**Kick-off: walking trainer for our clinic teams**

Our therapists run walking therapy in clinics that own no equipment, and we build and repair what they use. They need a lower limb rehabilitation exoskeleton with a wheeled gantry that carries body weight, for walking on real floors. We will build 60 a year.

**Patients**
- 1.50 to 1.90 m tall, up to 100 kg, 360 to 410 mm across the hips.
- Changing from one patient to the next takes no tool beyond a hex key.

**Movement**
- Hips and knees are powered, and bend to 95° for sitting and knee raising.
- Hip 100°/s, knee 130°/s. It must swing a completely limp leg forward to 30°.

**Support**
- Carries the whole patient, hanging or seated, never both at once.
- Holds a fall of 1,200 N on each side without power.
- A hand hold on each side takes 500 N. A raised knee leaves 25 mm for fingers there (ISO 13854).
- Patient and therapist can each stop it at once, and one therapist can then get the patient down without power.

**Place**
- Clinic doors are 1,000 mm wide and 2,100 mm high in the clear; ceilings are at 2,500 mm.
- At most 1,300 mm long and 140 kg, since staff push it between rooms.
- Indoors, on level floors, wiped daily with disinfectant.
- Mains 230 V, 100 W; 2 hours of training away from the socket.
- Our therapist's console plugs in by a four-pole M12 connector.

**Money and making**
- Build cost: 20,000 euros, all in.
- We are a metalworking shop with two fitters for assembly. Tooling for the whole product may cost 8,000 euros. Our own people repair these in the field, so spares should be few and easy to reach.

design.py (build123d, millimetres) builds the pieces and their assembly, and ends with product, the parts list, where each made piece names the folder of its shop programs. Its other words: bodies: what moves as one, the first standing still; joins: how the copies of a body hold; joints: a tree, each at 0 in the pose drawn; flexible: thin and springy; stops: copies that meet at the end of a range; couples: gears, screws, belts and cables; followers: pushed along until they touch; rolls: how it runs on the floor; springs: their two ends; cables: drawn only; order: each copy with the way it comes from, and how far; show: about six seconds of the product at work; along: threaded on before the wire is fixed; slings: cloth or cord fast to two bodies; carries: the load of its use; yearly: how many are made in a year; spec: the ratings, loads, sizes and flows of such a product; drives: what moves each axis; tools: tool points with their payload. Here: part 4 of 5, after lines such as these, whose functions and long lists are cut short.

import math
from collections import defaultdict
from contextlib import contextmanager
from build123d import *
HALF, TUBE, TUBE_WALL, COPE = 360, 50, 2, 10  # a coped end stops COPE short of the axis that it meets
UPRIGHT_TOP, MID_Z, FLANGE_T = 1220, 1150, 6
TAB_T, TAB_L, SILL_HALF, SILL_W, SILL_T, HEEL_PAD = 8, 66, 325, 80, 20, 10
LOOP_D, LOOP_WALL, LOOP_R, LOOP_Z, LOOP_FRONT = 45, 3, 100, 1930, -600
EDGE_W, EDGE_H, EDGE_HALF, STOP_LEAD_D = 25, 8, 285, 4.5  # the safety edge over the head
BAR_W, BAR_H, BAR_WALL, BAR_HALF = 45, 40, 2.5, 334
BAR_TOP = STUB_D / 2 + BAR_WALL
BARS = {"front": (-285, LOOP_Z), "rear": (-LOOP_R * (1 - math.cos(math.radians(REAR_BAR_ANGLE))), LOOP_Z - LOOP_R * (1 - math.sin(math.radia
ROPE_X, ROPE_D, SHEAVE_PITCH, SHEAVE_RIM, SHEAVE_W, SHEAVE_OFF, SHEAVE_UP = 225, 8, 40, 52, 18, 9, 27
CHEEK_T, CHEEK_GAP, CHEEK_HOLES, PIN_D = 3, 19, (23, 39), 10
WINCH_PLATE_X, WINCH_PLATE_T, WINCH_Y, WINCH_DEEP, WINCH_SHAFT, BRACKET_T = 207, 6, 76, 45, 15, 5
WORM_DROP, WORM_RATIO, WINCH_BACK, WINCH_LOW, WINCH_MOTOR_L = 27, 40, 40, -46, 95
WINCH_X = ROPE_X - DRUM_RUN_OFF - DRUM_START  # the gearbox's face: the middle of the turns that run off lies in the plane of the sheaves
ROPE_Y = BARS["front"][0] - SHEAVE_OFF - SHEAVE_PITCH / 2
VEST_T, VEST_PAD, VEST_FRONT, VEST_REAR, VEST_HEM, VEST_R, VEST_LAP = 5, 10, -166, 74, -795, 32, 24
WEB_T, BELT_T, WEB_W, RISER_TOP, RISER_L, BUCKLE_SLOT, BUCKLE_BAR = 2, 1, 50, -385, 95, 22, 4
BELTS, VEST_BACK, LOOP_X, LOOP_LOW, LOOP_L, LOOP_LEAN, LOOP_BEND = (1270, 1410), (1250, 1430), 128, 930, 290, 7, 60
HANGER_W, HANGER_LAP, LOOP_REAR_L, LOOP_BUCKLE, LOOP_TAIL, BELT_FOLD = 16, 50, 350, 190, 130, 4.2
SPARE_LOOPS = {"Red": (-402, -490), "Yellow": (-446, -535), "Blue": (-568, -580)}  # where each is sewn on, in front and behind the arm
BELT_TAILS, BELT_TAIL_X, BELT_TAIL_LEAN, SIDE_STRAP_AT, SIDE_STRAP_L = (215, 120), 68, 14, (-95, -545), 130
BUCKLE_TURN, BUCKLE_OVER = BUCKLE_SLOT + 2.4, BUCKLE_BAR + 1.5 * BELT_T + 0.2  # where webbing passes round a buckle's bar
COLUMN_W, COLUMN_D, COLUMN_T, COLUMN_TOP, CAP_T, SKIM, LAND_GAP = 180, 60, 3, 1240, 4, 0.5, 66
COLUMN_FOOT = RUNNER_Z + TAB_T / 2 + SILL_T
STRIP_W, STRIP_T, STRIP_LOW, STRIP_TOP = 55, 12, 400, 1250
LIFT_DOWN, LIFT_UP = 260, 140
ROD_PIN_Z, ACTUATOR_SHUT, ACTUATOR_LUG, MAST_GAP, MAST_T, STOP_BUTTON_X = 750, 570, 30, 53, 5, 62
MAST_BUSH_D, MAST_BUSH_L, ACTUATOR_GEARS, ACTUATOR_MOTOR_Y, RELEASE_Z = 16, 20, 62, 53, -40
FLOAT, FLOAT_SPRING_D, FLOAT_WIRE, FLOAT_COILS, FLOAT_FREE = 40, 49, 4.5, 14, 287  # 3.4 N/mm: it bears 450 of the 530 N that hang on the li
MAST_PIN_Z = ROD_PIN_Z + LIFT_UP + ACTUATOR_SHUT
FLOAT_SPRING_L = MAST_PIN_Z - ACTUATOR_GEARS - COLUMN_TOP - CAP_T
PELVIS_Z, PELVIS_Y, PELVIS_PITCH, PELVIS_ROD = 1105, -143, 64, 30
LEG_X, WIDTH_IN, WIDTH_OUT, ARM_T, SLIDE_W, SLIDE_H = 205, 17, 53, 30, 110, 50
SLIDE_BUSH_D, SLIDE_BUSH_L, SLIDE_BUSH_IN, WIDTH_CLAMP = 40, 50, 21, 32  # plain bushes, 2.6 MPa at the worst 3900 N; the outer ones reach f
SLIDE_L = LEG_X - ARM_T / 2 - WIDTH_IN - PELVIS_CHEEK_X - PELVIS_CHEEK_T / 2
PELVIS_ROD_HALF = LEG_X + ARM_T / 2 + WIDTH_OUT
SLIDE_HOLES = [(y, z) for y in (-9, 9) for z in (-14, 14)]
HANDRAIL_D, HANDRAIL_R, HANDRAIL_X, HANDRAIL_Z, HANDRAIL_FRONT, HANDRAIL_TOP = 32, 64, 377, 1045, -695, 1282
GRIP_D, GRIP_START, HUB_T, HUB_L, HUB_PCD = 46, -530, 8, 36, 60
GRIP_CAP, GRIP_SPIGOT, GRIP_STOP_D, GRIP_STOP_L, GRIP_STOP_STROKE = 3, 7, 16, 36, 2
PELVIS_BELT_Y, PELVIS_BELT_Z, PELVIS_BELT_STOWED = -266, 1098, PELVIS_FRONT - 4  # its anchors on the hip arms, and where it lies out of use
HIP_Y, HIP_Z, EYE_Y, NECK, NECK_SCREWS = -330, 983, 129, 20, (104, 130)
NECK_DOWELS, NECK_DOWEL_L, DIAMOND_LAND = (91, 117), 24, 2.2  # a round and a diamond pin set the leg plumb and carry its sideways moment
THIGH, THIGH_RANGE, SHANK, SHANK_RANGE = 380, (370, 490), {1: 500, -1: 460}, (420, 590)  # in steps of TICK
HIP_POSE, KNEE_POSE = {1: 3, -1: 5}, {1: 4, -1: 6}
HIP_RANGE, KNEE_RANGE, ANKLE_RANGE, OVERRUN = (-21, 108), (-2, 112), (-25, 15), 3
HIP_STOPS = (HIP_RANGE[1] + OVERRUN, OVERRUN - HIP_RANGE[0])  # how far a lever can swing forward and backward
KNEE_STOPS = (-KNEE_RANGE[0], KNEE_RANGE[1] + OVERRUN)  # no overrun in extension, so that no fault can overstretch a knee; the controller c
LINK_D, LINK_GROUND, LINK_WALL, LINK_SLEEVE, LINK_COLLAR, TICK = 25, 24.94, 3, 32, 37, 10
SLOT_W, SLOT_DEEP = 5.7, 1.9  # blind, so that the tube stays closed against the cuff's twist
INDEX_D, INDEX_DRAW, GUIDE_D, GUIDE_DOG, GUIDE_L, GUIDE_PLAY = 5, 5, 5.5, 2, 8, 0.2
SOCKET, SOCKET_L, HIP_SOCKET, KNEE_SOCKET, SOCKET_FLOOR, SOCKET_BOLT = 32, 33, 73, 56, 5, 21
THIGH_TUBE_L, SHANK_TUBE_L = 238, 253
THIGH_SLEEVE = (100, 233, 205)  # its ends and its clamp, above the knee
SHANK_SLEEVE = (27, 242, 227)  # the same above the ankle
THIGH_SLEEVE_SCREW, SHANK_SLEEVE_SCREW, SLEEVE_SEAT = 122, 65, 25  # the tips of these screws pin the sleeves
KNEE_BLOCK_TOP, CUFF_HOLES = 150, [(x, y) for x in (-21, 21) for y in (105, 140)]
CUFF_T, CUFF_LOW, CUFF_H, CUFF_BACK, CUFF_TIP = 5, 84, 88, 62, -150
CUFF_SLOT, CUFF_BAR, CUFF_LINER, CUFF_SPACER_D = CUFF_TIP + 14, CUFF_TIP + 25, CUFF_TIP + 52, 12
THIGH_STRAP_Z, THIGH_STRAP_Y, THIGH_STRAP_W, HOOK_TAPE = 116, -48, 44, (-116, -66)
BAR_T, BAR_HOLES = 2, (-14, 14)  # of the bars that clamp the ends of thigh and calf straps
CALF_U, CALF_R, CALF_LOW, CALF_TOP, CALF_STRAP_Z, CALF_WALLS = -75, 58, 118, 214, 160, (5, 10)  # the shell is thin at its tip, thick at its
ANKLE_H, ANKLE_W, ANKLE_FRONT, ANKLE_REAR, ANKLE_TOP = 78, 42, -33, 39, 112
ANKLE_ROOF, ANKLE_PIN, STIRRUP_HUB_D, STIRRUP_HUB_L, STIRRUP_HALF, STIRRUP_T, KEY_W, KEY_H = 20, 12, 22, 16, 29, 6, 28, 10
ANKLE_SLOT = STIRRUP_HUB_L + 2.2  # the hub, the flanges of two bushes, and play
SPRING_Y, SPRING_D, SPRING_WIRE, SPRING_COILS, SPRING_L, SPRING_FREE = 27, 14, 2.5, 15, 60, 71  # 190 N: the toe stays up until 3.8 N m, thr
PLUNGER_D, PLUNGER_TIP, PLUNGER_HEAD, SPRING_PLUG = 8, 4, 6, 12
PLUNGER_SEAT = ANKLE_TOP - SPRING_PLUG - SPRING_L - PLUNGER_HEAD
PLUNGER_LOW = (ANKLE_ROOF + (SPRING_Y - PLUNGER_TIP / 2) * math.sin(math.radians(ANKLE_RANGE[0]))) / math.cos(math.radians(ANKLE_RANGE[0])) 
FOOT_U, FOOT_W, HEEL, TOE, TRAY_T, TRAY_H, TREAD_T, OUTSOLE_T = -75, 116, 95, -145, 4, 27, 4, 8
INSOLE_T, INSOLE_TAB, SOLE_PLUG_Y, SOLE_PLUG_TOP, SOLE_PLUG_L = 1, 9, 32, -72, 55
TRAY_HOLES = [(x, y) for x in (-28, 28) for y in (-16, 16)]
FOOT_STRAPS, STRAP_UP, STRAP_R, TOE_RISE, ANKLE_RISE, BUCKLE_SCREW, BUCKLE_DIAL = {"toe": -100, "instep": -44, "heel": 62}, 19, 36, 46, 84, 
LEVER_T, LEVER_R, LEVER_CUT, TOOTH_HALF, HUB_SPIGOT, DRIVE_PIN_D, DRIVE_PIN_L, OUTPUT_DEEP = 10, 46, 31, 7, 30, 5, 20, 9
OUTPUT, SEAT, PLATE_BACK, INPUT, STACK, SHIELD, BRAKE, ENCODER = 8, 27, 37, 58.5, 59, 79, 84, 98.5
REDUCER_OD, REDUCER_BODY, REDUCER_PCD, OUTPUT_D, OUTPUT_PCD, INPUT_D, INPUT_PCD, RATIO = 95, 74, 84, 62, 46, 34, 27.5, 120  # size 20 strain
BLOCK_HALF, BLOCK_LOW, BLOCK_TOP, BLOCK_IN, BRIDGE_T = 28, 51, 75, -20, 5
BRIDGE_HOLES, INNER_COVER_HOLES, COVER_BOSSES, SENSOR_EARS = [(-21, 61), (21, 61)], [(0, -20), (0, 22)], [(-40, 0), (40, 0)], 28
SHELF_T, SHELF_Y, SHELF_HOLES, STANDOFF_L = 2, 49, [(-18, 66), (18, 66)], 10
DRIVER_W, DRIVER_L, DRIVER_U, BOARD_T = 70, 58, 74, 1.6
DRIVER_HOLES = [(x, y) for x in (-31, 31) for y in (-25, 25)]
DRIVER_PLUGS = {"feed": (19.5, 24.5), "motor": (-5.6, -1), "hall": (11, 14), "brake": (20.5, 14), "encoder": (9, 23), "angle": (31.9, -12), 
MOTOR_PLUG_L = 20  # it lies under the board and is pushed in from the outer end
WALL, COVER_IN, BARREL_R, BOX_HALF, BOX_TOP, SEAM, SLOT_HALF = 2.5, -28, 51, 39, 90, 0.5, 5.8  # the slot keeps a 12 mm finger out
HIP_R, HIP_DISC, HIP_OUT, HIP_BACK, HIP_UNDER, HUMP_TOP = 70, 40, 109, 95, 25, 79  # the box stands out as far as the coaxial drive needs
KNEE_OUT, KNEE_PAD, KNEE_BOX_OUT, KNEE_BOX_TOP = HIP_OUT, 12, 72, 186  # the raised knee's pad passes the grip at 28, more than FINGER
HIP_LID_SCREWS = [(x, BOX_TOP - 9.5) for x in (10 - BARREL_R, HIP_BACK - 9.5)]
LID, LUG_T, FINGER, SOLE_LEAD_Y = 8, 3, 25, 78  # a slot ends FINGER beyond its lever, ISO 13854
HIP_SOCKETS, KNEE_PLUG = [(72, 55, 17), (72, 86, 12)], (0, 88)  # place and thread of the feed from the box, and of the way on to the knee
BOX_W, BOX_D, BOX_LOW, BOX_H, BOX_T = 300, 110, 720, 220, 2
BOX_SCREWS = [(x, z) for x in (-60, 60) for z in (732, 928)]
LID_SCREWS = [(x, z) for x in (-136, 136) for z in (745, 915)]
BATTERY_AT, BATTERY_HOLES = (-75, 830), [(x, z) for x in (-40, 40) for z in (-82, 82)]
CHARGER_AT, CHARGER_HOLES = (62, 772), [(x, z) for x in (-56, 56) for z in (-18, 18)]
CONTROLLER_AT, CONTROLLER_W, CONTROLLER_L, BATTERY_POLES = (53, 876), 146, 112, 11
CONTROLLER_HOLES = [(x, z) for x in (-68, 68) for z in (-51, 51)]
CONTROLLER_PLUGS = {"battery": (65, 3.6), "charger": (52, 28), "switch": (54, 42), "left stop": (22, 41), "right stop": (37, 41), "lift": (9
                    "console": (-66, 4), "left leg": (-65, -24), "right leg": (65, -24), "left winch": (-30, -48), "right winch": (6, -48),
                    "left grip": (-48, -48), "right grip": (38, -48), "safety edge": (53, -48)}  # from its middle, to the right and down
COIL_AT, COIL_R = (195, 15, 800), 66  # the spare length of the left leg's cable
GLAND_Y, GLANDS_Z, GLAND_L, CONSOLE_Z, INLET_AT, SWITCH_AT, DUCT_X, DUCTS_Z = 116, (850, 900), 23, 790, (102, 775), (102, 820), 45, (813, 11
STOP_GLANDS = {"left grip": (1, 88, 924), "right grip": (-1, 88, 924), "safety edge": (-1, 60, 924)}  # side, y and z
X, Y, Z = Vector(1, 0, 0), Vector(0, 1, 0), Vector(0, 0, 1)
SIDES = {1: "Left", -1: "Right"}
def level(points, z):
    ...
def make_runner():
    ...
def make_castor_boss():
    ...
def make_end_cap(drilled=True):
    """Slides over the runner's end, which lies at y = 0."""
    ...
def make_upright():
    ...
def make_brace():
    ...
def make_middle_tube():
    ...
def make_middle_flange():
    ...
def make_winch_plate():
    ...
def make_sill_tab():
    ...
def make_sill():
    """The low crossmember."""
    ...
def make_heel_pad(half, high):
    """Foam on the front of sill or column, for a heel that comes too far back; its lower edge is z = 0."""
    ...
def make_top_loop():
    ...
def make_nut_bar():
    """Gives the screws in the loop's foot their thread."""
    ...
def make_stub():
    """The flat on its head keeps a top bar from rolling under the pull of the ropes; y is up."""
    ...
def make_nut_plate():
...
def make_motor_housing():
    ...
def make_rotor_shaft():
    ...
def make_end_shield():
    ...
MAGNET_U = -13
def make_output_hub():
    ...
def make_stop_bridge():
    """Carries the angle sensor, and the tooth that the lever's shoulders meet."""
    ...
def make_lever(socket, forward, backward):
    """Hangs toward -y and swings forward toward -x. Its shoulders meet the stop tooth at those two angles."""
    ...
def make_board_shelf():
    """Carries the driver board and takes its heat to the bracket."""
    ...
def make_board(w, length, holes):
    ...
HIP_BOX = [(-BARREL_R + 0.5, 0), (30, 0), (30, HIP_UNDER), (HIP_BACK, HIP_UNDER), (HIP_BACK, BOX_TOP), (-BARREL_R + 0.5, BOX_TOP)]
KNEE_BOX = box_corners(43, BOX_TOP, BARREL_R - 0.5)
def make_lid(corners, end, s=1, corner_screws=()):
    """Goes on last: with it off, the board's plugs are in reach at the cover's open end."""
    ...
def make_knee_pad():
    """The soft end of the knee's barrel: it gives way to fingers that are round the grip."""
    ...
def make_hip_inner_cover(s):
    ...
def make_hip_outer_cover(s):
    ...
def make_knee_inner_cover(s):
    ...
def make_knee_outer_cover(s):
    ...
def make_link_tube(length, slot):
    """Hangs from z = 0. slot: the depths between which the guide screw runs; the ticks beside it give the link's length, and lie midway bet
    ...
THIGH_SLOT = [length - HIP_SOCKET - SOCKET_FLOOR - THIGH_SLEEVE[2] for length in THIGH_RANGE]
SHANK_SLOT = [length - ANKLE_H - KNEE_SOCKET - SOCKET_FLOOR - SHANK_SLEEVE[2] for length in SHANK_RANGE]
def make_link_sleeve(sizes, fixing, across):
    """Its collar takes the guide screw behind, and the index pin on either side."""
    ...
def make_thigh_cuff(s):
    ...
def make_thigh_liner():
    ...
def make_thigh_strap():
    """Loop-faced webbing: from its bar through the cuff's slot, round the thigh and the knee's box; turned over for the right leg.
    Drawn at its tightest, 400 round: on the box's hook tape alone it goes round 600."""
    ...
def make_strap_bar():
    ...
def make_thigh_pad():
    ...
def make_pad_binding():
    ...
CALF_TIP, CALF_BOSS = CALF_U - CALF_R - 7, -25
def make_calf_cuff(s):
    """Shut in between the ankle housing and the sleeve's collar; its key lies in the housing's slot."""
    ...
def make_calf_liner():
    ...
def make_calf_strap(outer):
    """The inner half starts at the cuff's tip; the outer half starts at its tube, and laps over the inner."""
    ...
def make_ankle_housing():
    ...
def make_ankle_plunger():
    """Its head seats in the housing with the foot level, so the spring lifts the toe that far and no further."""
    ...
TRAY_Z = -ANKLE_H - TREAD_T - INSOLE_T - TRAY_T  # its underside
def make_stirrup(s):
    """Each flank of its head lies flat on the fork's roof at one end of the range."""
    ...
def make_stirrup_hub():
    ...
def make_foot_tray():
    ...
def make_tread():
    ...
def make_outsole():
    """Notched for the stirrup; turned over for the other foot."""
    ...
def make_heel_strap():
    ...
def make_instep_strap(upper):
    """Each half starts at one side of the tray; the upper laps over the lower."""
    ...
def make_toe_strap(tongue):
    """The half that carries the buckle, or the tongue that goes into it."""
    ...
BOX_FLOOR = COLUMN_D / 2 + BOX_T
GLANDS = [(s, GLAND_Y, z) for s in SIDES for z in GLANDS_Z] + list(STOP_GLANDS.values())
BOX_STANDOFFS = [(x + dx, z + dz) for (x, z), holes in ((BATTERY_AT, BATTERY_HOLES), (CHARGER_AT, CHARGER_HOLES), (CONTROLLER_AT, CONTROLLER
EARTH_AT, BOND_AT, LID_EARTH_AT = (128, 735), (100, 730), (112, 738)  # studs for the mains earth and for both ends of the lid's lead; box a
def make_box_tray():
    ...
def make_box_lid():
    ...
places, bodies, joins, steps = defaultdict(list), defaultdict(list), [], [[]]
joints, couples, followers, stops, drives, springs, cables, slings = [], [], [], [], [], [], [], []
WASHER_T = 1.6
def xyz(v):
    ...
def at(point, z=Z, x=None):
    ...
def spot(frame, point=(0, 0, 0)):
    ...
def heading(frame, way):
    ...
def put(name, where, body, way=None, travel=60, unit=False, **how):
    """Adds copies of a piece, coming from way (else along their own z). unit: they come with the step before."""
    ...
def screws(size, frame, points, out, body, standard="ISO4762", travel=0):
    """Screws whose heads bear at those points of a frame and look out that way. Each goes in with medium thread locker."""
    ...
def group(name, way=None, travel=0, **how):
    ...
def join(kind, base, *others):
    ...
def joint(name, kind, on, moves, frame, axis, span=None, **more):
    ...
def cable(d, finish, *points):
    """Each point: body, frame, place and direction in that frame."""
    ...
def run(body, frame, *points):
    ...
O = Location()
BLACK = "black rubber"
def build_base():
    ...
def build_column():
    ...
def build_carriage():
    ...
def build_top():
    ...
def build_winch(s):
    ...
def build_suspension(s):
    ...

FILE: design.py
def build_vest(tackle):
    halves = {}
    for s, (hang, hooks) in tackle.items():
        body = f"{SIDES[s].lower()} spreader"
        halves[s] = half = put(f"{SIDES[s]} vest side", hang, body, in_place="tied")
        join("glue", half, put(f"{SIDES[s]} vest padding", hang, body, heading(hang, Z), 30))
        beds = {}
        for way, face, hook in ((-1, VEST_FRONT, hooks[0]), (1, VEST_REAR + WEB_T, hooks[1])):
            riser = put("Riser", hang * Pos(0, face, 0), body, way * Y, 10)
            loop = put("Front hanger loop" if way < 0 else "Rear hanger loop", hang, body, in_place="threaded")
            join("sew", riser, half, loop)
            join("sew", loop, put("Front hanger cover" if way < 0 else "Rear hanger cover", hang, body, way * Y, 10))
            join("linked", hook, loop)
            beds[way] = [(half, 0), (riser, WEB_T), (loop, WEB_T + 2 * BELT_T)]
        for (colour, (front, behind)), (bed, thick) in zip(reversed(SPARE_LOOPS.items()), beds[-1]):  # the lowest first: each hangs over the next
            join("sew", bed, put(f"{colour} spare loop", hang * at((-s * 4, VEST_FRONT - thick, front), -X, -Z), body, -Y, 20))
            join("sew", half, put(f"{colour} spare loop", hang * at((s * (VEST_R + VEST_T), VEST_REAR - 59, behind), -s * Y, -Z), body, heading(hang, s * X), 20))
        join("sew", half, put("Side strap", hang * Pos(s * (VEST_R + VEST_T), *SIDE_STRAP_AT) * Rot(0, 0, 90 * s), body, heading(hang, s * X), 10))
        swing = Pos(s * LOOP_X, ROPE_Y, LOOP_LOW) * Rot(0, -s * LOOP_LEAN, 0)
        buckle = put("Belt buckle", swing * at((0, VEST_FRONT, LOOP_BUCKLE), -Y, Z), body, travel=30)
        strap = put("Leg loop", swing, body, in_place="threaded")
        join("sew", strap, half, put("Leg loop pad", swing, body, in_place="threaded"))
        join("sew", half, anchor := put("Leg loop anchor", swing, body, in_place="threaded"))
        join("clamp", buckle, strap, anchor)
    back = put("Vest back", Pos(0, ROPE_Y + VEST_REAR - VEST_T, 0), "left spreader", in_place="threaded")
    join("sew", back, list(halves.values()))
    slings.append([back, "left spreader", "right spreader"])
    for name, z in zip(("Waist belt", "Chest belt"), BELTS):
        front = Pos(0, ROPE_Y + VEST_FRONT, z)
        buckle = put("Belt buckle", front * at((0, 0, 0), -Y, X), "left spreader", travel=30)
        for s, half in halves.items():
            belt = put(name, front * Rot(0, 90 - 90 * s, 0), "left spreader", in_place="threaded")
            join("sew", half, belt)
            join("clamp", buckle, belt)  # the ladder bar grips it under load, and lets it run when the buckle is tipped
            if s > 0:
                pull = front * Pos(BELT_TAIL_X, -BUCKLE_OVER - 2 * BELT_FOLD - BELT_T / 2, 15) * Rot(0, BELT_TAIL_LEAN, 0)
                join("sew", belt, put(f"{name} pull", pull, "left spreader", -Y, 10))
        slings.append([belt, "left spreader", "right spreader"])


def build_pelvis_belt():
    """It takes the reaction of the hip drives, 300 N a side at their peak, and keeps the patient's hips on their axes."""
    stowed = Pos(0, PELVIS_BELT_STOWED, PELVIS_BELT_Z)
    buckle = put("Belt buckle", stowed * at((0, 0, 0), -Y, X), "left hip slide", travel=40)
    for s, side in SIDES.items():
        belt = put("Pelvis belt", stowed * Rot(0, 90 - 90 * s, 0), "left hip slide", in_place="threaded")
        join("clamp", buckle, belt)
        clamp_strap("4x16", at((s * (LEG_X - ARM_T / 2), PELVIS_BELT_Y, PELVIS_BELT_Z), -s * X, Z), f"{side.lower()} hip slide", BELT_T)
    slings.append([belt, "left hip slide", "right hip slide"])


def build_drive(name, s, kind, fixed, moving, on, moves, span, after):
    """A drive module on its bracket. fixed and moving: the frames of the two links at the axis."""
    turn = at((0, 0, 0), s * X, s * Y)
    f, m, rotor = fixed * turn, moving * turn, f"{name} rotor"
    out = Vector(heading(f, Z))
    put(f"{kind} bracket", f, on)
    put("Reducer housing", f, on, -out, 85)
    output = put("Reducer output", m, moves, unit=True)
    shaft_in = put("Reducer input", f, rotor, unit=True)
    screws("3x16", f, level(REDUCER_HOLES, SEAT - 8), -Z, on)
    with group(f"{name} rotor shaft", out, 20):
        shaft = put("Rotor shaft", f, rotor)
        join("glue", shaft, magnets := put("Motor rotor", f, rotor, travel=50))
    screws("3x8", f, level(INPUT_HOLES, INPUT + 4), Z, rotor)
    with group(f"{name} motor", out, 72):
        housing = put("Motor housing", f, on)
        join("glue", housing, stator := put("Motor stator", f, on, travel=30))
        put("O-ring", f * Pos(0, 0, PLATE_BACK + 1), on, -out, 10)
    put("Bearing outer ring", f * Pos(0, 0, BEARING_U), on, travel=30)
    join("press", shaft, put("Bearing inner ring", f * Pos(0, 0, BEARING_U), rotor, unit=True))
    put("Wave washer", f * Pos(0, 0, BEARING_U + 5), on, travel=25)
    shield = put("End shield", f, on, travel=32)
    join("press", shield, put("Lead bush", f * Pos(0, LEAD_Y, BRAKE), on, travel=10))
    screws("4x55", f, level(TIE_HOLES, BRAKE), Z, on)
    brake = put("Brake body", f, on, travel=25)
    brake_hub = put("Brake hub", f, rotor, unit=True)
    put("Brake disc", f, rotor, unit=True)
    button = put("Brake release", f * Pos(RELEASE_AT), f"{name} release", unit=True)
    screws("3x20", f, level(BRAKE_HOLES, ENCODER), Z, on)
    put("Encoder body", f, on, travel=12)
    join("glue", shaft, brake_hub, put("Encoder disc", f, rotor, unit=True))  # retaining compound, beside the flat
    screws("3x6", f, level(ENCODER_HOLES, ENCODER + 2), Z, on)
    with group(f"{name} hub", -out, 35):
        hub = put("Output hub", m, moves)
        join("glue", hub, put("Magnet", m * Pos(0, 0, MAGNET_U), moves, -out, 8))
    lever = put(f"{kind} lever", moving * at((0, 0, 0), X, Y), moves, -out, 40)
    for pin in put("Drive pin", [m * Pos(x, y, -LEVER_T / 2) for x, y in OUTPUT_PINS], moves, -out, DRIVE_PIN_L + 10):
        join("press", pin, lever, hub, output)
    put("Lever screw", [m * at(p, -Z) for p in level(OUTPUT_HOLES, -LEVER_T / 2)], moves, travel=23)
    with group(f"{name} bridge", -out, 30):
        bridge = put("Stop bridge", f, on)
        put("Angle sensor", f, on, travel=30)
        screws("3x6", f, level(SENSOR_HOLES, BLOCK_IN + 2), Z, on)
    screws("5x16", f, level(BRIDGE_HOLES, BLOCK_IN - BRIDGE_T), -Z, on, "ISO10642")
    board, up = f * at((0, SHELF_Y, DRIVER_U), Y, X), heading(f, Y)
    with group(f"{name} shelf", up, 35):
        shelf = put("Board shelf", f, on)
        join("press", shelf, put("Standoff", [board * Pos(x, y) for x, y in DRIVER_HOLES], on, travel=10))
    screws("4x10", f, level(SHELF_HOLES, PLATE_BACK + SHELF_T), Z, on)
    put("Driver board", board * Pos(0, 0, STANDOFF_L), on, travel=25)
    screws("3x6", board, level(DRIVER_HOLES, STANDOFF_L + BOARD_T), Z, on)

    way = -X if kind == "Hip" else X  # flexion counts positive
    joint(name, "hinge", on, moves, fixed, way, span, after=after)
    if kind == "Knee":
        stops.append({"joint": name, "at": span[0], "between": [lever, bridge]})
    joint(rotor, "hinge", on, rotor, fixed, way)
    joint(f"{name} release", "slide", on, f"{name} release", f * Pos(*RELEASE_AT, ENCODER), -Z, (0, 3), holds_by=[button, brake])
    couples.append({"follows": rotor, "drive": name, "ratio": -RATIO, "between": [shaft_in, output], "unit": True})
    drives.append({"joint": name, "by": [stator, magnets], "rated": 64, "peak": 113, "speed": 120 if kind == "Hip" else 150, "brake": True})  # the reducer's limits; the motor gives 67 and 190 at 75%

    t = s if kind == "Hip" else -s
    (motor_x, motor_d), (hall_x, hall_d) = LEAD_BORES
    plug_x, plug_y, plug_u = driver_plug("motor", under=True)
    out_of = lambda x: [((x, LEAD_Y, BEARING_U - 0.5), Z), ((x, LEAD_Y, BRAKE + 1), Z)]
    cable(motor_d, BLACK, *run(on, f, *out_of(motor_x), ((-4, 43.5, ENCODER + 4), Y), ((plug_x, plug_y - 3, plug_u + MOTOR_PLUG_L), -Z), ((plug_x, plug_y - 1, plug_u), -Z)))
    cable(hall_d, "blue rubber", *run(on, f, *out_of(hall_x), ((6, 42, 91), Y), (driver_plug("hall", under=True), Y)))
    cable(2.5, "red rubber", *run(on, f, ((15, 23.6, BRAKE + 7), Y), (driver_plug("brake", under=True), Y)))
    cable(2.5, "grey rubber", *run(on, f, ((8, 12.7, ENCODER + 2), Y), (driver_plug("encoder", under=True), Y)))
    cable(2.5, "grey rubber", *run(on, f, ((t * 6, 10, -17.5), Y), ((t * 26, 38, -16), (t, 1.2, 0.2)), ((t * 32, 58, -8), (0, 0.5, 1)), ((t * 32, 68, 36), (0, 0.2, 1)), *[((0, 78, 54), X)] * (t < 0), (driver_plug("angle"), -Y)))
    return f


def driver_plug(name, under=False):
    x, u = DRIVER_PLUGS[name]
    return x, SHELF_Y + STANDOFF_L + (0 if under else BOARD_T), DRIVER_U + u


def controller_plug(name):
    return CONTROLLER_AT[0] - CONTROLLER_PLUGS[name][0], BOX_FLOOR - BOX_T + STANDOFF_L + BOARD_T, CONTROLLER_AT[1] - CONTROLLER_PLUGS[name][1]


def into_box(name):
    """The way of a stop switch's lead through its gland, to the controller board."""
    s, y, z = STOP_GLANDS[name]
    return run("frame", O, *[((s * (BOX_W / 2 + out), y, z), -s * X) for out in (GLAND_L, -16)], (controller_plug(name), -Y))


def fit_covers(s, kind, f, on, sockets):
    """sockets: the place and the thread of each."""
    out, names = Vector(heading(f, Z)), {12: ("Panel socket", "Socket nut", "Cable plug"), 17: ("Feed socket", "Feed socket nut", "Feed plug")}
    with group(f"{SIDES[s]} {kind} cover", out, 115):
        cover = put(f"{SIDES[s]} {kind} outer cover", f, on)
        if kind == "hip":
            join("press", cover, put("Insert M4", [f * Pos(s * x, y, HIP_OUT - WALL) for x, y in HIP_LID_SCREWS], on, travel=10))
        for place, thread in sockets:
            put(names[thread][0], f * place, on, travel=14)
            put(names[thread][1], f * place * at((0, 0, -WALL), -Z), on, path=[heading(f * place, -Z * 14), xyz(out * 70)])
    lid = put("Knee lid" if kind == "knee" else f"{SIDES[s]} hip lid", f, on, travel=40)
    screws("4x12", f, level(COVER_BOSSES, BRAKE + 8), Z, on, travel=45)
    if kind == "hip":
        screws("4x8", f, [(s * x, y, HIP_OUT) for x, y in HIP_LID_SCREWS], Z, on, "ISO7380")
    else:
        join("glue", lid, put("Knee pad", f * Pos(0, 0, KNEE_OUT), on, travel=15))
    put(f"{SIDES[s]} {kind} inner cover", f, on, -out, 32)
    screws("4x8", f, level(INNER_COVER_HOLES, COVER_IN), -Z, on, "ISO7380")
    for place, thread in sockets:
        put(names[thread][2], f * place, on, travel=12)


def fit_link(name, tube, frame, sleeve_frame, clamp_z, s, upper, lower, span):
    """Guide screw and index pin of a link that is set for length."""
    guide = put("Guide screw", sleeve_frame * at((0, LINK_GROUND / 2 - SLOT_DEEP + GUIDE_PLAY, clamp_z), Y), lower, travel=13)
    seat, lock = sleeve_frame * at((s * LINK_COLLAR / 2, 0, clamp_z), s * X, Y), f"{name} pin"
    body = put("Index body", seat, lower, travel=14)
    pin = put("Index pin", seat, lock, unit=True)
    joint(name, "slide", upper, lower, frame, -Z, span, holds_by=[pin, tube], after={"lift": LIFT_UP, lock: INDEX_DRAW})  # set before the patient is strapped in, with the feet off the floor
    joint(lock, "slide", lower, lock, seat, Z, (0, INDEX_DRAW), holds_by=[pin, body])
    stops.extend({"joint": name, "at": end, "between": [guide, tube]} for end in span)


def fit_tube(name, frame, socket, body):
    tube = put(name, frame * Pos(0, 0, -socket - SOCKET_FLOOR), body, heading(frame, -Z), 32)
    screws("6x40", frame, [(0, -SOCKET / 2, -socket - SOCKET_BOLT)], -Y, body, "ISO7380")
    put("Lock nut M6", frame * at((0, SOCKET / 2, -socket - SOCKET_BOLT), Y), body, travel=12)
    return tube


def clamp_strap(size, seat, body, thick=WEB_T):
    put("Strap bar", seat * Pos(0, 0, thick), body, travel=10)
    screws(size, seat, [(x, 0, thick + BAR_T) for x in BAR_HOLES], Z, body, "ISO7380")


def fit_closed_strap(name, kind, halves, place, body, way, travel):
    """Hook tape is sewn on the under half and loop tape on the half that laps over it; they peel apart to let the leg in."""
    with group(name, way, travel):
        under = put(halves[0], place, body)
        join("sew", under, put(f"{kind} hook tape", place, body, way, travel))
        loop = put(f"{kind} loop tape", place, body, unit=True)
        join("sew", put(halves[1], place, body, way, travel), loop)


def build_foot(s, ankle, foot):
    side = SIDES[s]
    tray = ankle * Pos(s * FOOT_U, 0, TRAY_Z)
    with group(f"{side} foot", heading(ankle, -Z), 45):
        stirrup = put(f"{side} stirrup", ankle, foot)
        join("weld", stirrup, hub := put("Stirrup hub", ankle * at((0, 0, 0), X), foot, travel=20))
        base = put("Foot tray", tray, foot, travel=20)
        screws("5x10", tray, level(TRAY_HOLES, TRAY_T), Z, foot, "ISO10642")
        insole = put("Sole sensor", tray * Pos(0, 0, TRAY_T), foot, travel=30)
        join("glue", insole, base, put("Tread", tray * Pos(0, 0, TRAY_T + INSOLE_T), foot, travel=30))
        join("glue", base, put("Outsole", tray * Pos(0, 0, -OUTSOLE_T / 2) * Rot(0, 90 - 90 * s, 0) * Pos(0, 0, -OUTSOLE_T / 2), foot, heading(ankle, -Z), 12))
        for (name, y), lean in zip(FOOT_STRAPS.items(), (0, 18, -35)):
            arch = tray * Pos(0, y, STRAP_UP) * Rot(lean, 0, 0)
            if name == "toe":
                arch *= Rot(0, 0, 90 - 90 * s)  # the dial lies toward the outer side
                with group(f"{side} toe strap", heading(arch, Z), 30):
                    put("Toe strap", arch, foot)
                    buckle = put("Toe buckle", arch * Pos(0, 0, TOE_RISE + WEB_T / 2), foot, travel=12)
                    put("Toe dial", arch * Pos(BUCKLE_DIAL, 0, TOE_RISE + WEB_T / 2), foot, unit=True)
                    screws("4x10", arch, [(BUCKLE_SCREW, 0, TOE_RISE - WEB_T / 2)], -Z, foot, "ISO7380", travel=70)
                    join("clamp", buckle, put("Toe tongue", arch, foot, heading(arch, X), 30))  # held by the dial's ratchet
            elif name == "instep":
                fit_closed_strap(f"{side} instep strap", "Instep", ("Lower instep strap", "Upper instep strap"), arch, foot, heading(arch, Z), 100)
            else:
                put("Heel strap", arch, foot, travel=100)
            for t in SIDES:
                put("Strap washer", arch * at((t * (FOOT_W / 2 + WEB_T), 0, 0), t * X), foot, travel=8)
                screws("4x8", arch, [(t * (FOOT_W / 2 + WEB_T + WASHER_T), 0, 0)], t * X, foot, "ISO7380")
    join("press", hub, put("Ankle pin", ankle * at((-s * 20, 0, 0), s * X), foot, travel=46))
    return stirrup

def build_leg(s):
    side, low = SIDES[s], SIDES[s].lower()
    slide, thigh, knee_end, shank, ankle_end, foot = (f"{low} {n}" for n in ("hip slide", "thigh", "lower thigh", "shank", "lower shank", "foot"))
    hip = Pos(s * LEG_X, HIP_Y, HIP_Z)
    upper = hip * Rot(-HIP_POSE[s], 0, 0)
    knee = upper * Pos(0, 0, -THIGH)
    lower = knee * Rot(KNEE_POSE[s], 0, 0)
    ankle = lower * Pos(0, 0, ANKLE_H - SHANK[s])
    arm_out = s * (LEG_X + ARM_T / 2)

    with group(f"{side} arm", s * X, SLIDE_L + ARM_T + WIDTH_OUT + 5):
        block_at = at((s * (LEG_X - ARM_T / 2), PELVIS_Y, PELVIS_Z), s * X, s * Y)
        guide = put("Hip slide", block_at, slide)
        for start, way in ((-SLIDE_L, -s * X), (-SLIDE_BUSH_IN, s * X)):
            join("press", guide, put("Slide bush", [block_at * Pos(t * PELVIS_PITCH / 2, 0, start) for t in SIDES], slide, way, SLIDE_BUSH_L + 5))
        arm = put("Hip arm", at((s * LEG_X, 0, 0), X, Y), slide, s * X)
        screws("6x45", block_at, level(SLIDE_HOLES, ARM_T), Z, slide)
        for name, y in zip(("Hip dowel", "Diamond pin"), NECK_DOWELS):
            join("press", arm, put(name, hip * at((0, NECK - NECK_DOWEL_L / 2, y), Y, X), slide, -Y, 20))
    washers = put("Rod washer", [at((s * PELVIS_ROD_HALF, y, z), s * X) for y, z in PELVIS_RODS], "carriage", travel=10)
    screws("8x16", O, [(s * (PELVIS_ROD_HALF + 3), y, z) for y, z in PELVIS_RODS], s * X, "carriage", "ISO7380")
    lever, _ = put("Clamp lever", [block_at * at((t * s * PELVIS_PITCH / 2, PELVIS_ROD / 2, -WIDTH_CLAMP), Y, Z) for t in SIDES], slide, travel=14)
    joint(f"{low} hip width", "slide", "carriage", slide, Pos(s * LEG_X, PELVIS_Y, PELVIS_Z), s * X, (-WIDTH_IN, WIDTH_OUT), holds_by=[lever, "Pelvis rod-1"])  # 320 to 460 between the hips' covers
    stops.append({"joint": f"{low} hip width", "at": -WIDTH_IN, "between": [guide, f"Pelvis cheek-{1 if s > 0 else 2}"]})
    stops.append({"joint": f"{low} hip width", "at": WIDTH_OUT, "between": [arm, washers[0]]})

    with group(f"{side} hip", -Y, 60):  # the sill's foam stands 280 behind the hip, and the rails 271: the controller keeps the heel short of them, at any float, from the lift's height and the link lengths that the therapist enters
        f = build_drive(f"{low} hip", s, "Hip", hip, upper, slide, thigh, [a - HIP_POSE[s] for a in HIP_RANGE], {"lift": LIFT_UP, f"{low} hip width": WIDTH_OUT})
        fit_covers(s, "hip", f, slide, [(at((s * x, HIP_UNDER, u), -Y), thread) for x, u, thread in HIP_SOCKETS])
    screws("8x60", hip, [(0, -NECK, y) for y in NECK_SCREWS], -Y, slide)
    (x, feed, _), (_, onward, _) = HIP_SOCKETS
    header = driver_plug("feed")  # the leads to it are long enough to be plugged in a hand's width outside the cover's open end
    cable(4, BLACK, *run(slide, f, ((s * x - 3, HIP_UNDER + 10, feed), Y), ((s * 76, 72, feed + 8), (0, 1, 0.6)), ((s * 52, 81, 88), (-s, 0, 0.4)), *[((-8, 81, header[2]), X)] * (s < 0), (header, -Y)))
    cable(4, BLACK, *run(slide, f, ((s * x + 3, HIP_UNDER + 10, feed), Y), ((s * x, HIP_UNDER + 32, (feed + onward) / 2), Z), ((s * x, HIP_UNDER + 10, onward), -Y)))  # the knee's own pair, from socket to socket
    thigh_tube = fit_tube("Thigh tube", upper, HIP_SOCKET, thigh)

    with group(f"{side} knee", heading(upper, -Z), 175):
        k = build_drive(f"{low} knee", s, "Knee", knee, lower, knee_end, shank, [a - KNEE_POSE[s] for a in KNEE_RANGE], {f"{low} hip": 60})  # it folds fully only with the thigh raised
        put("Thigh sleeve", knee, knee_end, travel=55)
        for t in SIDES:
            screws("6x12", knee, [(0, t * SLEEVE_SEAT, THIGH_SLEEVE_SCREW)], t * Y, knee_end)
        fit_covers(s, "knee", k, knee_end, [(at((KNEE_PLUG[0], BOX_TOP, KNEE_PLUG[1]), Y), 12)])
        put("Cuff spacer", [k * Pos(x, y, COVER_IN) for x, y in CUFF_HOLES], knee_end, -s * X, 12)
        cuff = put(f"{side} thigh cuff", knee, knee_end, -s * X, 20)
        screws("5x25", k, level(CUFF_HOLES, COVER_IN - CUFF_T), -Z, knee_end, "ISO10642")
        join("glue", cuff, put("Thigh liner", knee * Pos(s * CUFF_LINER, CUFF_BACK - CUFF_T / 2, 0), knee_end, heading(knee, -Y), 12))
        either = Rot(0, 90 - 90 * s, 0)
        join("glue", cuff, put("Hook tape", knee * Pos(0, CUFF_BACK + CUFF_T / 2, THIGH_STRAP_Z) * either, knee_end, heading(knee, Y), 10))
        join("glue", f"{side} knee outer cover-1", put("Hook tape", knee * Pos(0, sum(HOOK_TAPE) / 2, THIGH_STRAP_Z) * either * Pos(KNEE_BOX_OUT, 0, 0) * Rot(0, 0, -90), knee_end, path=[xyz(s * X * 4), heading(knee, -Y * 70)]))
        strap = put("Thigh strap", knee * Pos(0, 0, THIGH_STRAP_Z) * either, knee_end, in_place="threaded")  # its free end holds on the hook tape, and peels off to let the leg in
        clamp_strap("4x8", knee * at((s * CUFF_BAR, CUFF_BACK + CUFF_T / 2, THIGH_STRAP_Z), Y, Z), knee_end)
        pad = knee * Pos(s * -14, THIGH_STRAP_Y - WEB_T / 2, 0)
        join("sew", put("Thigh pad", pad, knee_end, heading(knee, -Y), 15), strap, put("Pad binding", pad * Pos(0, -VEST_T, 0), knee_end, heading(knee, -Y), 15))
    cable(4, BLACK, *run(knee_end, k, ((0, BOX_TOP - 10, KNEE_PLUG[1]), -Y), ((-9, 69, 98), (-1, 0, 0.4)), ((-30, 76, 88), (0, 0.3, -1)), ((-16, 82, 70), X), ((14, 82, 80), (0.5, 0, 1)), (driver_plug("feed"), -Y)))  # with a loop to plug it in by
    fit_link(f"{low} thigh length", thigh_tube, knee * Pos(0, 0, THIGH_SLEEVE[2]), knee, THIGH_SLEEVE[2], s, thigh, knee_end, [n - THIGH for n in THIGH_RANGE])
    shank_tube = fit_tube("Shank tube", lower, KNEE_SOCKET, shank)

    with group(f"{side} lower leg", heading(lower, -Z), 200):
        housing = put("Ankle housing", ankle, ankle_end)
        for t in SIDES:
            join("press", housing, put("Ankle bush", ankle * at((t * ANKLE_SLOT / 2, 0, 0), -t * X), ankle_end, path=[heading(ankle, -t * X * 13), heading(ankle, -Z * 30)]))
        toe_lift, spring_foot = f"{low} toe lift", Vector(0, SPRING_Y, PLUNGER_SEAT + PLUNGER_HEAD)
        plunger = put("Ankle plunger", ankle * Pos(0, SPRING_Y, 0), toe_lift, travel=ANKLE_TOP)
        coil = put("Ankle spring", ankle * Pos(spring_foot), ankle_end, travel=80)
        put("Spring plug", ankle * Pos(0, SPRING_Y, ANKLE_TOP), ankle_end, travel=15)
        calf = put(f"{side} calf cuff", ankle, ankle_end, travel=20)
        put("Shank sleeve", ankle, ankle_end, travel=195)
        for t in SIDES:
            screws("6x8", ankle, [(t * ANKLE_W / 2, 0, SHANK_SLEEVE_SCREW)], t * X, ankle_end, "ISO7380")
        join("glue", calf, put("Calf liner", ankle * Pos(s * CALF_U, 0, 0), ankle_end, heading(ankle, -Y), 30))
        fixings = [ankle * at((0, CALF_BOSS, CALF_STRAP_Z), -Y, Z), ankle * at((s * CALF_TIP, -10, CALF_STRAP_Z), -s * X, Z)]
        for seat in fixings:
            join("press", calf, put("Insert M4", [seat * Pos(x, 0) for x in BAR_HOLES], ankle_end, travel=10))  # set with heat
        fit_closed_strap(f"{side} calf strap", "Calf", ("Inner calf strap", "Outer calf strap"), ankle * Pos(0, 0, CALF_STRAP_Z) * either, ankle_end, heading(ankle, -Y), 70)
        for seat in fixings:
            clamp_strap("4x10", seat, ankle_end)
        stirrup = build_foot(s, ankle, foot)
    fit_link(f"{low} shank length", shank_tube, ankle * Pos(0, 0, SHANK_SLEEVE[2]), ankle, SHANK_SLEEVE[2], s, shank, ankle_end, [n - SHANK[s] for n in SHANK_RANGE])
    joint(f"{low} ankle", "hinge", ankle_end, foot, ankle, -X, ANKLE_RANGE, holds_by="load")  # the foot hangs level on the plunger, and the floor moves it
    stops.extend({"joint": f"{low} ankle", "at": end, "between": [stirrup, housing]} for end in ANKLE_RANGE)
    joint(toe_lift, "slide", ankle_end, toe_lift, ankle * Pos(0, SPRING_Y, ANKLE_ROOF), Z, (0, ANKLE_ROOF - PLUNGER_LOW))
    stops.append({"joint": toe_lift, "at": 0, "between": [plunger, housing]})
    followers.append({"joint": toe_lift, "between": [plunger, stirrup], "toward": -1})
    springs.append({"copy": coil, "from": [toe_lift, spot(ankle, spring_foot)], "to": [ankle_end, spot(ankle, spring_foot + Z * SPRING_L)]})

    put("Sole plug", lower * Pos(0, SOLE_PLUG_Y, SOLE_PLUG_TOP), shank, heading(lower, Y), 20)
    aside = X if s > 0 else Y  # the loop of lead that a longer shank takes up
    loop = [(Vector(s * 8, 40, 175) + aside * out + Y * (12 - 3 * k) + Z * up, way) for k, (out, up, way) in enumerate(((0, 5, Z), (23, 38, aside), (46, 0, -Z), (23, -38, -aside), (-4, 5, Z)))]
    cable(3, BLACK, *run(foot, ankle, ((s * (FOOT_U + 7), HEEL - 5, TRAY_Z + TRAY_T + 3), s * X), ((s * -15, HEEL - 8, -70), (s, -0.5, 0.8))), *run(ankle_end, ankle, ((s * 8, 56, 50), Z), *loop),
          (shank, lower, (0, SOLE_PLUG_Y, SOLE_PLUG_TOP - SOLE_PLUG_L), Z))
    cable(3, BLACK, (shank, lower, (0, SOLE_PLUG_Y, SOLE_PLUG_TOP), Z), *run(knee_end, knee, ((s * 20, 68, 5), Z), ((s * 10, 62, 66), (-s * 0.4, -0.5, 1))),
          *run(knee_end, k, *[((s * x, SOLE_LEAD_Y, -SEAM / 2), -s * X) for x in (BOX_HALF + 4, BOX_HALF - 3)], ((s * 32.5, SOLE_LEAD_Y, 10), Z), ((s * 32.5, SOLE_LEAD_Y + 2, 44), Z), *[((0, 83, 62), X)] * (s < 0), (driver_plug("sole"), -Y)))

    root = at((arm_out, PELVIS_Y, HANDRAIL_Z), s * X, s * Y)
    join("press", arm, put("Handrail dowel", [root * Pos(x, y, HUB_T - 20) for x, y in HUB_DOWELS], slide, travel=16))
    with group(f"{side} handrail", s * X, 32):
        rail = put(f"{side} handrail", O, slide)
        join("weld", rail, put("Handrail hub", root, slide, -s * X, 70))
        join("glue", rail, put("Grip", Pos(s * HANDRAIL_X, 0, 0), slide, along=rail))
        thumb, stop = Pos(s * HANDRAIL_X, HANDRAIL_FRONT, HANDRAIL_TOP + GRIP_CAP), f"{low} grip stop"
        with group(f"{side} grip plug", Z, GRIP_STOP_L + 5):
            join("glue", rail, put("Grip plug", thumb * Pos(0, 0, -GRIP_CAP), slide))
            switch = put("Grip stop", thumb, slide, travel=GRIP_STOP_L + 5)
            button = put("Grip stop button", thumb, stop, unit=True)
            put("Grip stop nut", thumb * at((0, 0, -GRIP_CAP - GRIP_SPIGOT), -Z), slide, travel=GRIP_STOP_L)
    screws("6x25", root, level(HUB_HOLES, HUB_T), Z, slide, travel=170)
    joint(stop, "slide", slide, stop, thumb, -Z, (0, GRIP_STOP_STROKE), holds_by=[button, switch])
    corners = [Vector(p) for p in handrail_path(s)][::-1]
    ways = [(b - a).normalized() for a, b in zip(corners, corners[1:])]
    bends = [end for corner, a, b in zip(corners[1:], ways, ways[1:]) for end in ((corner - a * HANDRAIL_R, a), (corner + b * HANDRAIL_R, b))]
    cable(STOP_LEAD_D, BLACK, (slide, thumb, (0, 0, -GRIP_STOP_L), -Z), *run(slide, O, *bends, (corners[-1], -s * X), ((s * 172, PELVIS_Y, HANDRAIL_Z - 25), -Z)),  # inside the handrail, then in a loop that the lift takes up
          *run("frame", O, ((s * 172, -95, 760), (0, 0.2, -1)), ((s * 176, -50, 690), Y), ((s * 182, -20, 900), (0, 0.3, 1)), ((s * 196, 25, 950), Y)), *into_box(f"{low} grip"))

    plug_z = HIP_UNDER - 50
    spare = [(Vector(COIL_AT) + Vector(0, -3.5 * k, COIL_R).rotate(Axis.Y, 90 * k), X.rotate(Axis.Y, 90 * k)) for k in range(11)] if s > 0 else [((-222, 40, 790), (-0.1, -1, -0.8))]
    cable(8, BLACK, *run("frame", O, ((s * BOX_W / 2, GLAND_Y, GLANDS_Z[0]), s * X), ((s * (BOX_W / 2 + GLAND_L), GLAND_Y, GLANDS_Z[0]), s * X), ((s * 200, 85, GLANDS_Z[0]), -Y), *spare),
          *run(slide, O, ((s * 215, -150, 745), (s * 0.3, -1, 0))), (slide, f, (s * x, plug_z, feed), Y))
    top, u = BOX_TOP + 50, s * KNEE_PLUG[1]  # 560 long: it reaches with the longest thigh fully raised
    cable(7, BLACK, (slide, f, (s * x, plug_z, onward), -Y), *run(knee_end, knee, ((u, 130, 110), -Z), ((u, 92, 55), -Y), ((u, 52, top - 10), (0, -0.1, 1)), ((u, 25, top + 25), -Y), ((u, 0, top), -Z)))


def fit_earth(sheet, place):
    join("press", sheet, put("Earth stud", place, "frame", heading(place, -Z), 14))
    for name, lift in (("Earth lock washer", 0), ("Earth lug", 0.9), ("Earth nut", 1.7)):
        put(name, place * Pos(0, 0, BOX_T + lift), "frame", travel=12)


def build_electrics():
    floor = lambda x, z, lift=0: at((x, BOX_FLOOR - BOX_T + lift, z), Y, -X)
    with group("electrics", Y, 40):
        tray = put("Box tray", O, "frame")
        join("press", tray, put("Standoff", [floor(x, z) for x, z in BOX_STANDOFFS], "frame", travel=12))
        fit_earth(tray, floor(*EARTH_AT))
        fit_earth(tray, floor(*BOND_AT) * Rot(0, 0, -90))
        join("press", tray, put("Clinch nut M4", [at((x, COLUMN_D / 2 + BOX_D - BOX_T, z), -Y) for x, z in LID_SCREWS], "frame", travel=6))
        for s in SIDES:
            put("Cable gland", [at((s * BOX_W / 2, y, z), s * X) for t, y, z in GLANDS if t == s], "frame", travel=12)
            put("Gland nut", [at((s * (BOX_W / 2 - BOX_T), y, z), -s * X) for t, y, z in GLANDS if t == s], "frame", travel=8)
        console = at((-BOX_W / 2, GLAND_Y, CONSOLE_Z), -X)
        put("Panel socket", console, "frame", travel=14)
        put("Socket nut", console * at((0, 0, -BOX_T), -Z), "frame", travel=10)
        put("Socket cap", console, "frame", travel=12)
    screws("6x10", O, [(x, BOX_FLOOR, z) for x, z in BOX_SCREWS], Y, "frame")
    join("snap", "Column back-1", put("Box grommet", floor(DUCT_X, DUCTS_Z[0], BOX_T), "frame", travel=12))
    for name, (x, z), holes, thick in (("Battery", BATTERY_AT, BATTERY_HOLES, 2), ("Charger", CHARGER_AT, CHARGER_HOLES, 2), ("Controller board", CONTROLLER_AT, CONTROLLER_HOLES, BOARD_T)):
        put(name, floor(x, z, STANDOFF_L), "frame", travel=110)
        screws("3x6", floor(x, z, STANDOFF_L), level(holes, thick), Z, "frame")
    inlet = at((BOX_W / 2, *INLET_AT), X, Y)
    join("snap", tray, socket := put("Mains inlet", inlet, "frame", travel=30))
    join("snap", tray, put("Power switch", at((BOX_W / 2, *SWITCH_AT), X, Y), "frame", travel=20))
    lid_y = COLUMN_D / 2 + BOX_D + BOX_T
    with group("lid", Y, BOX_D + 5):
        fit_earth(put("Box lid", O, "frame"), at((LID_EARTH_AT[0], lid_y, LID_EARTH_AT[1]), -Y, X))
    screws("4x8", O, [(x, lid_y, z) for x, z in LID_SCREWS], Y, "frame", "ISO7380")
    join("press", socket, put("Mains connector", inlet, "frame", travel=20))  # held by its contacts, and pulled out for a walk
    plug = Pos(560, 330, 0) * Rot(0, 0, 200)
    put("Mains plug", plug, "frame")

    fixed, deck = lambda *points: run("frame", O, *points), BOX_FLOOR - BOX_T + STANDOFF_L
    cable(7, BLACK, ("frame", inlet, (0, -12.5, 44), Z), *fixed(((205, 112, 700), (-0.4, 0, -1)), ((60, 85, 560), -Z), ((45, 70, 260), -Z), ((90, 190, 40), (0.6, 1, -0.6)), ((330, 235, 5), X)), ("frame", plug, (46, 0, 12), -X))
    for finish, z in (("brown rubber", 781), ("blue rubber", 769)):  # live and neutral to the charger
        cable(2.5, finish, *fixed(((124, 96, z), -X), ((100, deck + 35, z), -Y)))
    cable(2.5, "green rubber", *fixed(((124, 104, 757), -X), ((117, 84, 768), -Y), ((127, 46, 772), (0.2, -1, -0.5)), ((EARTH_AT[0], BOX_FLOOR + 2.9, EARTH_AT[1] + 18), -Z)))
    cable(2.5, "green rubber", *fixed(((BOND_AT[0] - 18, BOX_FLOOR + 2.9, BOND_AT[1]), -X), ((70, 55, 730), (-0.5, 1, 0)), ((20, 105, 740), Y), ((60, 128, 765), X),
                                      ((100, 133, 782), X), ((LID_EARTH_AT[0], lid_y - BOX_T - 2.9, LID_EARTH_AT[1] + 18), -Z)))  # long enough to lay the lid aside
    cable(4, "grey rubber", *fixed(((10 - BOX_W / 2, GLAND_Y, CONSOLE_Z), X), ((0, 122, 805), (1, 0, 0.2)), ((100, 100, 862), (0.8, -1, 0.3)), (controller_plug("console"), -Y)))
    cable(4, "red rubber", *fixed(((20, deck + 35, 790), Y), ((18, 92, 817), Z), (controller_plug("charger"), -Y)))
    for finish, k in (("red rubber", 1), (BLACK, -1)):  # the battery's leads, 10 mm2
        pole = Vector(controller_plug("battery")) + Z * k * BATTERY_POLES / 2
        cable(6, finish, *fixed(((-25, 95, pole.Z), X), (pole, -Y)))
    (y, z), beside = BARS["front"], -HALF - (LOOP_D + STOP_LEAD_D) / 2 - 0.5
    under = z + BAR_TOP - BAR_H - EDGE_H / 2
    spare = lambda x: [((x, 34, 1420), -Z), ((x, 34, UPRIGHT_TOP), -Z), ((x, 34, 990), -Z), ((x, 49, 975), Y), ((x, 64, 990), Z), ((x, 64, 1075), Z)]  # the loop that the top loop takes up as it is drawn out
    cable(STOP_LEAD_D, "white rubber", *fixed(((-EDGE_HALF, y, under), -X), ((-HALF, y, under), -X), ((beside, y + 45, LOOP_Z), Y), ((beside, -LOOP_R, LOOP_Z), Y), ((beside, 0, LOOP_Z - LOOP_R), -Z), ((-HALF - 23, 14, 1700), -Z), ((-HALF - 10, 26, 1550), -Z),
                                              *spare(-HALF - 10), ((10 - HALF, 72, 1095), X), ((-240, 60, 945), (1, 0, -0.7))), *into_box("safety edge"))
    for k in SIDES:
        cable(2, "red rubber", *fixed(((BOX_W / 2 - 17, SWITCH_AT[0] + 3.5 * k, SWITCH_AT[1]), -X), ((50, 100 + k, 832), -X), (Vector(controller_plug("switch")) - X * 1.25 * k, -Y)))
    for s, side in SIDES.items():
        side = side.lower()
        ry, rz = BARS["rear"][0] + SHEAVE_OFF, BARS["rear"][1] + BAR_TOP + SHEAVE_UP
        across = [] if s > 0 else [((5, 112, 912), -X), ((-105, GLAND_Y, 902), -X)]
        cable(6, BLACK, *fixed((controller_plug(f"{side} winch"), Y), *across, ((s * 136, GLAND_Y, GLANDS_Z[1]), s * X), ((s * (BOX_W / 2 + GLAND_L), GLAND_Y, GLANDS_Z[1]), s * X), ((s * 200, 100, 935), Z), ((s * (WINCH_X - WINCH_DEEP / 2), WINCH_Y - 8, MID_Z + WINCH_LOW - WINCH_MOTOR_L), Z)))
        cable(3, "white rubber", *fixed(((s * (ROPE_X + CHEEK_GAP / 2 + CHEEK_T + 12), ry, rz), s * X), ((s * 310, 14, 1905), (s, 0.3, -0.6)), ((s * (HALF - 10), 27, 1800), -Z), *spare(s * (HALF - 10)),
                                        ((s * (HALF - 35), 56, 1100), -s * X), ((s * 240, 56, MID_Z - 75), -s * X), ((s * (WINCH_X - 1.5), WINCH_Y - 8, MID_Z - 90), -s * X)))  # load pin
        inside = [((58, 16, 1120), -Z)] if s > 0 else [((-50, 16, 1140), -Z), ((0, 23, 1090), X), ((38, 16, 1040), -Z)]
        for k in SIDES:  # a twisted pair for each of a stop button's two contacts
            x, z, aside = DUCT_X + 2.2 * s, DUCTS_Z[0] + 2.2 * k, Z * 2.2 * k + X * 1.1 * k
            cable(2, "yellow rubber", *fixed(((s * STOP_BUTTON_X + 4 * k, 0, COLUMN_TOP + CAP_T - 47), -Z), *[(Vector(p) + aside, way) for p, way in inside], ((x + s, 5 - 1.1 * k, 860), -Z), ((x, 22, z), Y),
                                             ((x, 50, z), Y), ((DUCT_X - 9 + 6 * s + 2.5 * k, 64 - 1.1 * k, 824), (-0.3, 0, 1)), (Vector(controller_plug(f"{side} stop")) + X * 2.5 * k, -Y)))
        across = [] if s > 0 else [((-15, 120, 875), (-1, 0, -0.4)), ((-95, 116, 850), -X)]
        cable(6, BLACK, *fixed((controller_plug(f"{side} leg"), Y), *across, *[((s * x, GLAND_Y, GLANDS_Z[0]), s * X) for x in (134, BOX_W / 2)]))
    cable(4, BLACK, *run("actuator", O, ((0, ACTUATOR_MOTOR_Y, MAST_PIN_Z - ACTUATOR_GEARS - 92), -Z), ((8, 115, 1235), (0.1, 0.3, -1))), *fixed(((DUCT_X, 62, DUCTS_Z[1]), -Y), ((DUCT_X, 34, DUCTS_Z[1]), -Y), ((DUCT_X, 23, DUCTS_Z[1]), -Y), ((DUCT_X, 2, DUCTS_Z[1] - 35), -Z), ((DUCT_X, -4, 850), -Z), ((DUCT_X, 22, DUCTS_Z[0]), Y),
                           ((DUCT_X, 52, DUCTS_Z[0]), Y), ((52, 70, 826), Z), (controller_plug("lift"), -Y)))


build_base()
build_column()
for hand in SIDES:
    build_winch(hand)
build_carriage()
build_top()
for hand in SIDES:
    build_leg(hand)
build_pelvis_belt()
build_electrics()
build_vest({hand: build_suspension(hand) for hand in SIDES})


def copies(name, piece):
    return [place * piece for place in places[name]]


if __name__ == "__main__":
    assembly = Compound(children=[
        *copies("Sill", make_sill()),  # Sill
        *copies("Runner", make_runner()),  # Runner
        *copies("Castor boss", make_castor_boss()),  # Castor boss
        *copies("Upright", make_upright()),  # Upright
        *copies("Brace", make_brace()),  # Brace
        *copies("Sill tab", make_sill_tab()),  # Sill tab
        *copies("Middle tube", make_middle_tube()),  # Middle tube
        *copies("Middle flange", make_middle_flange()),  # Middle flange
        *copies("Winch plate", make_winch_plate()),  # Winch plate
        *copies("End cap", make_end_cap()),  # End cap
        *copies("Column channel", make_column_channel()),  # Column channel
        *copies("Column back", make_column_back()),  # Column back
        *copies("Column cap", make_column_cap()),  # Column cap
        *copies("Mast cheek", make_mast_cheek()),  # Mast cheek
        *copies("Float spring", make_coil(FLOAT_SPRING_D, FLOAT_WIRE, FLOAT_SPRING_L)),  # Float spring
        *copies("Rail strip", make_rail_strip()),  # Rail strip
        *copies("Foot angle", make_foot_angle()),  # Foot angle
        *copies("Sill pad", make_heel_pad(SILL_HALF, SILL_T)),  # Sill pad
        *copies("Column pad", make_heel_pad(COLUMN_W / 2 - 4, STRIP_LOW - COLUMN_FOOT - 4)),  # Column pad
        *copies("Winch bracket", make_winch_bracket()),  # Winch bracket
        *copies("Drum", make_drum()),  # Drum
        *copies("Drum guard", make_drum_guard()),  # Drum guard
        *copies("Carriage plate", make_carriage_plate()),  # Carriage plate
        *copies("Pelvis cheek", make_pelvis_cheek()),  # Pelvis cheek
        *copies("Pelvis rod", make_pelvis_rod()),  # Pelvis rod
        *copies("Lift fork", make_lift_fork()),  # Lift fork
        *copies("Cheek prop", make_cheek_prop()),  # Cheek prop
        *copies("Saddle plate", make_saddle_plate()),  # Saddle plate
        *copies("Saddle arm", make_saddle_arm()),  # Saddle arm
        *copies("Seat tube", make_seat_tube()),  # Seat tube
        *copies("Back plate", make_back_plate()),  # Back plate
        *copies("Back pad", make_back_pad()),  # Back pad
        *copies("Top loop", make_top_loop()),  # Top loop
        *copies("Stub", make_stub()),  # Stub
        *copies("Nut bar", make_nut_bar()),  # Nut bar
        *copies("Collar half", make_collar_half()),  # Collar half
        *copies("Top bar", make_top_bar()),  # Top bar
        *copies("Nut plate", make_nut_plate()),  # Nut plate
        *copies("Sheave cheek", make_sheave_cheek()),  # Sheave cheek
        *copies("Sheave", make_sheave()),  # Sheave
        *copies("Hip slide", make_hip_slide()),  # Hip slide
        *copies("Hip arm", make_hip_arm()),  # Hip arm
        *copies("Hip bracket", make_hip_bracket()),  # Hip bracket
        *copies("Rotor shaft", make_rotor_shaft()),  # Rotor shaft
        *copies("Motor housing", make_motor_housing()),  # Motor housing
        *copies("End shield", make_end_shield()),  # End shield
        *copies("Output hub", make_output_hub()),  # Output hub
        *copies("Hip lever", make_lever(HIP_SOCKET, *HIP_STOPS)),  # Hip lever
        *copies("Stop bridge", make_stop_bridge()),  # Stop bridge
        *copies("Board shelf", make_board_shelf()),  # Board shelf
        *copies("Driver board", make_board(DRIVER_W, DRIVER_L, DRIVER_HOLES)),  # Driver board
        *copies("Left hip outer cover", make_hip_outer_cover(1)),  # Left hip outer cover
        *copies("Left hip inner cover", make_hip_inner_cover(1)),  # Left hip inner cover
        *copies("Left hip lid", make_lid(HIP_BOX, HIP_OUT, 1, HIP_LID_SCREWS)),  # Left hip lid
        *copies("Thigh tube", make_link_tube(THIGH_TUBE_L, THIGH_SLOT)),  # Thigh tube
        *copies("Knee bracket", make_knee_bracket()),  # Knee bracket
        *copies("Knee lever", make_lever(KNEE_SOCKET, *KNEE_STOPS)),  # Knee lever
        *copies("Thigh sleeve", make_link_sleeve(THIGH_SLEEVE, THIGH_SLEEVE_SCREW, Y)),  # Thigh sleeve
        *copies("Left knee outer cover", make_knee_outer_cover(1)),  # Left knee outer cover
        *copies("Left knee inner cover", make_knee_inner_cover(1)),  # Left knee inner cover
        *copies("Knee lid", make_lid(KNEE_BOX, KNEE_OUT)),  # Knee lid
        *copies("Knee pad", make_knee_pad()),  # Knee pad
        *copies("Left thigh cuff", make_thigh_cuff(1)),  # Left thigh cuff
        *copies("Thigh liner", make_thigh_liner()),  # Thigh liner
        *copies("Thigh strap", make_thigh_strap()),  # Thigh strap
        *copies("Strap bar", make_strap_bar()),  # Strap bar
        *copies("Thigh pad", make_thigh_pad()),  # Thigh pad
        *copies("Pad binding", make_pad_binding()),  # Pad binding
        *copies("Shank tube", make_link_tube(SHANK_TUBE_L, SHANK_SLOT)),  # Shank tube
        *copies("Ankle housing", make_ankle_housing()),  # Ankle housing
        *copies("Left calf cuff", make_calf_cuff(1)),  # Left calf cuff
        *copies("Shank sleeve", make_link_sleeve(SHANK_SLEEVE, SHANK_SLEEVE_SCREW, X)),  # Shank sleeve
        *copies("Calf liner", make_calf_liner()),  # Calf liner
        *copies("Inner calf strap", make_calf_strap(outer=False)),  # Inner calf strap
        *copies("Outer calf strap", make_calf_strap(outer=True)),  # Outer calf strap
        *copies("Ankle spring", make_coil(SPRING_D, SPRING_WIRE, SPRING_L)),  # Ankle spring

        *copies("Ankle plunger", make_ankle_plunger()),  # Ankle plunger
        *copies("Left stirrup", make_stirrup(1)),  # Left stirrup
        *copies("Stirrup hub", make_stirrup_hub()),  # Stirrup hub
        *copies("Foot tray", make_foot_tray()),  # Foot tray
        *copies("Tread", make_tread()),  # Tread
        *copies("Outsole", make_outsole()),  # Outsole
        *copies("Toe strap", make_toe_strap(tongue=False)),  # Toe strap
        *copies("Toe tongue", make_toe_strap(tongue=True)),  # Toe tongue
        *copies("Lower instep strap", make_instep_strap(upper=False)),  # Lower instep strap
        *copies("Upper instep strap", make_instep_strap(upper=True)),  # Upper instep strap
        *copies("Heel strap", make_heel_strap()),  # Heel strap
        *copies("Left handrail", make_handrail(1)),  # Left handrail
        *copies("Handrail hub", make_handrail_hub()),  # Handrail hub
        *copies("Grip plug", make_grip_plug()),  # Grip plug
        *copies("Right hip outer cover", make_hip_outer_cover(-1)),  # Right hip outer cover
        *copies("Right hip inner cover", make_hip_inner_cover(-1)),  # Right hip inner cover
        *copies("Right hip lid", make_lid(HIP_BOX, HIP_OUT, -1, HIP_LID_SCREWS)),  # Right hip lid
        *copies("Right knee outer cover", make_knee_outer_cover(-1)),  # Right knee outer cover
        *copies("Right knee inner cover", make_knee_inner_cover(-1)),  # Right knee inner cover
        *copies("Right thigh cuff", make_thigh_cuff(-1)),  # Right thigh cuff
        *copies("Right calf cuff", make_calf_cuff(-1)),  # Right calf cuff
        *copies("Right stirrup", make_stirrup(-1)),  # Right stirrup
        *copies("Right handrail", make_handrail(-1)),  # Right handrail
        *copies("Pelvis belt", make_pelvis_belt()),  # Pelvis belt
        *copies("Box tray", make_box_tray()),  # Box tray
        *copies("Controller board", make_board(CONTROLLER_W, CONTROLLER_L, CONTROLLER_HOLES)),  # Controller board
        *copies("Box lid", make_box_lid()),  # Box lid
        *copies("Spreader bar", make_spreader_bar()),  # Spreader bar
        *copies("Left vest side", make_vest_side(1)),  # Left vest side
        *copies("Left vest padding", make_vest_side(1, padding=True)),  # Left vest padding
        *copies("Riser", make_riser()),  # Riser
        *copies("Front hanger loop", make_hanger_loop(-1)),  # Front hanger loop
        *copies("Rear hanger loop", make_hanger_loop(1)),  # Rear hanger loop
        *copies("Front hanger cover", make_hanger_cover(-1)),  # Front hanger cover
        *copies("Rear hanger cover", make_hanger_cover(1)),  # Rear hanger cover
        *copies("Red spare loop", make_spare_loop()),  # Red spare loop
        *copies("Yellow spare loop", make_spare_loop()),  # Yellow spare loop
        *copies("Blue spare loop", make_spare_loop()),  # Blue spare loop
        *copies("Leg loop", make_leg_loop()),  # Leg loop
        *copies("Leg loop anchor", make_leg_loop_anchor()),  # Leg loop anchor
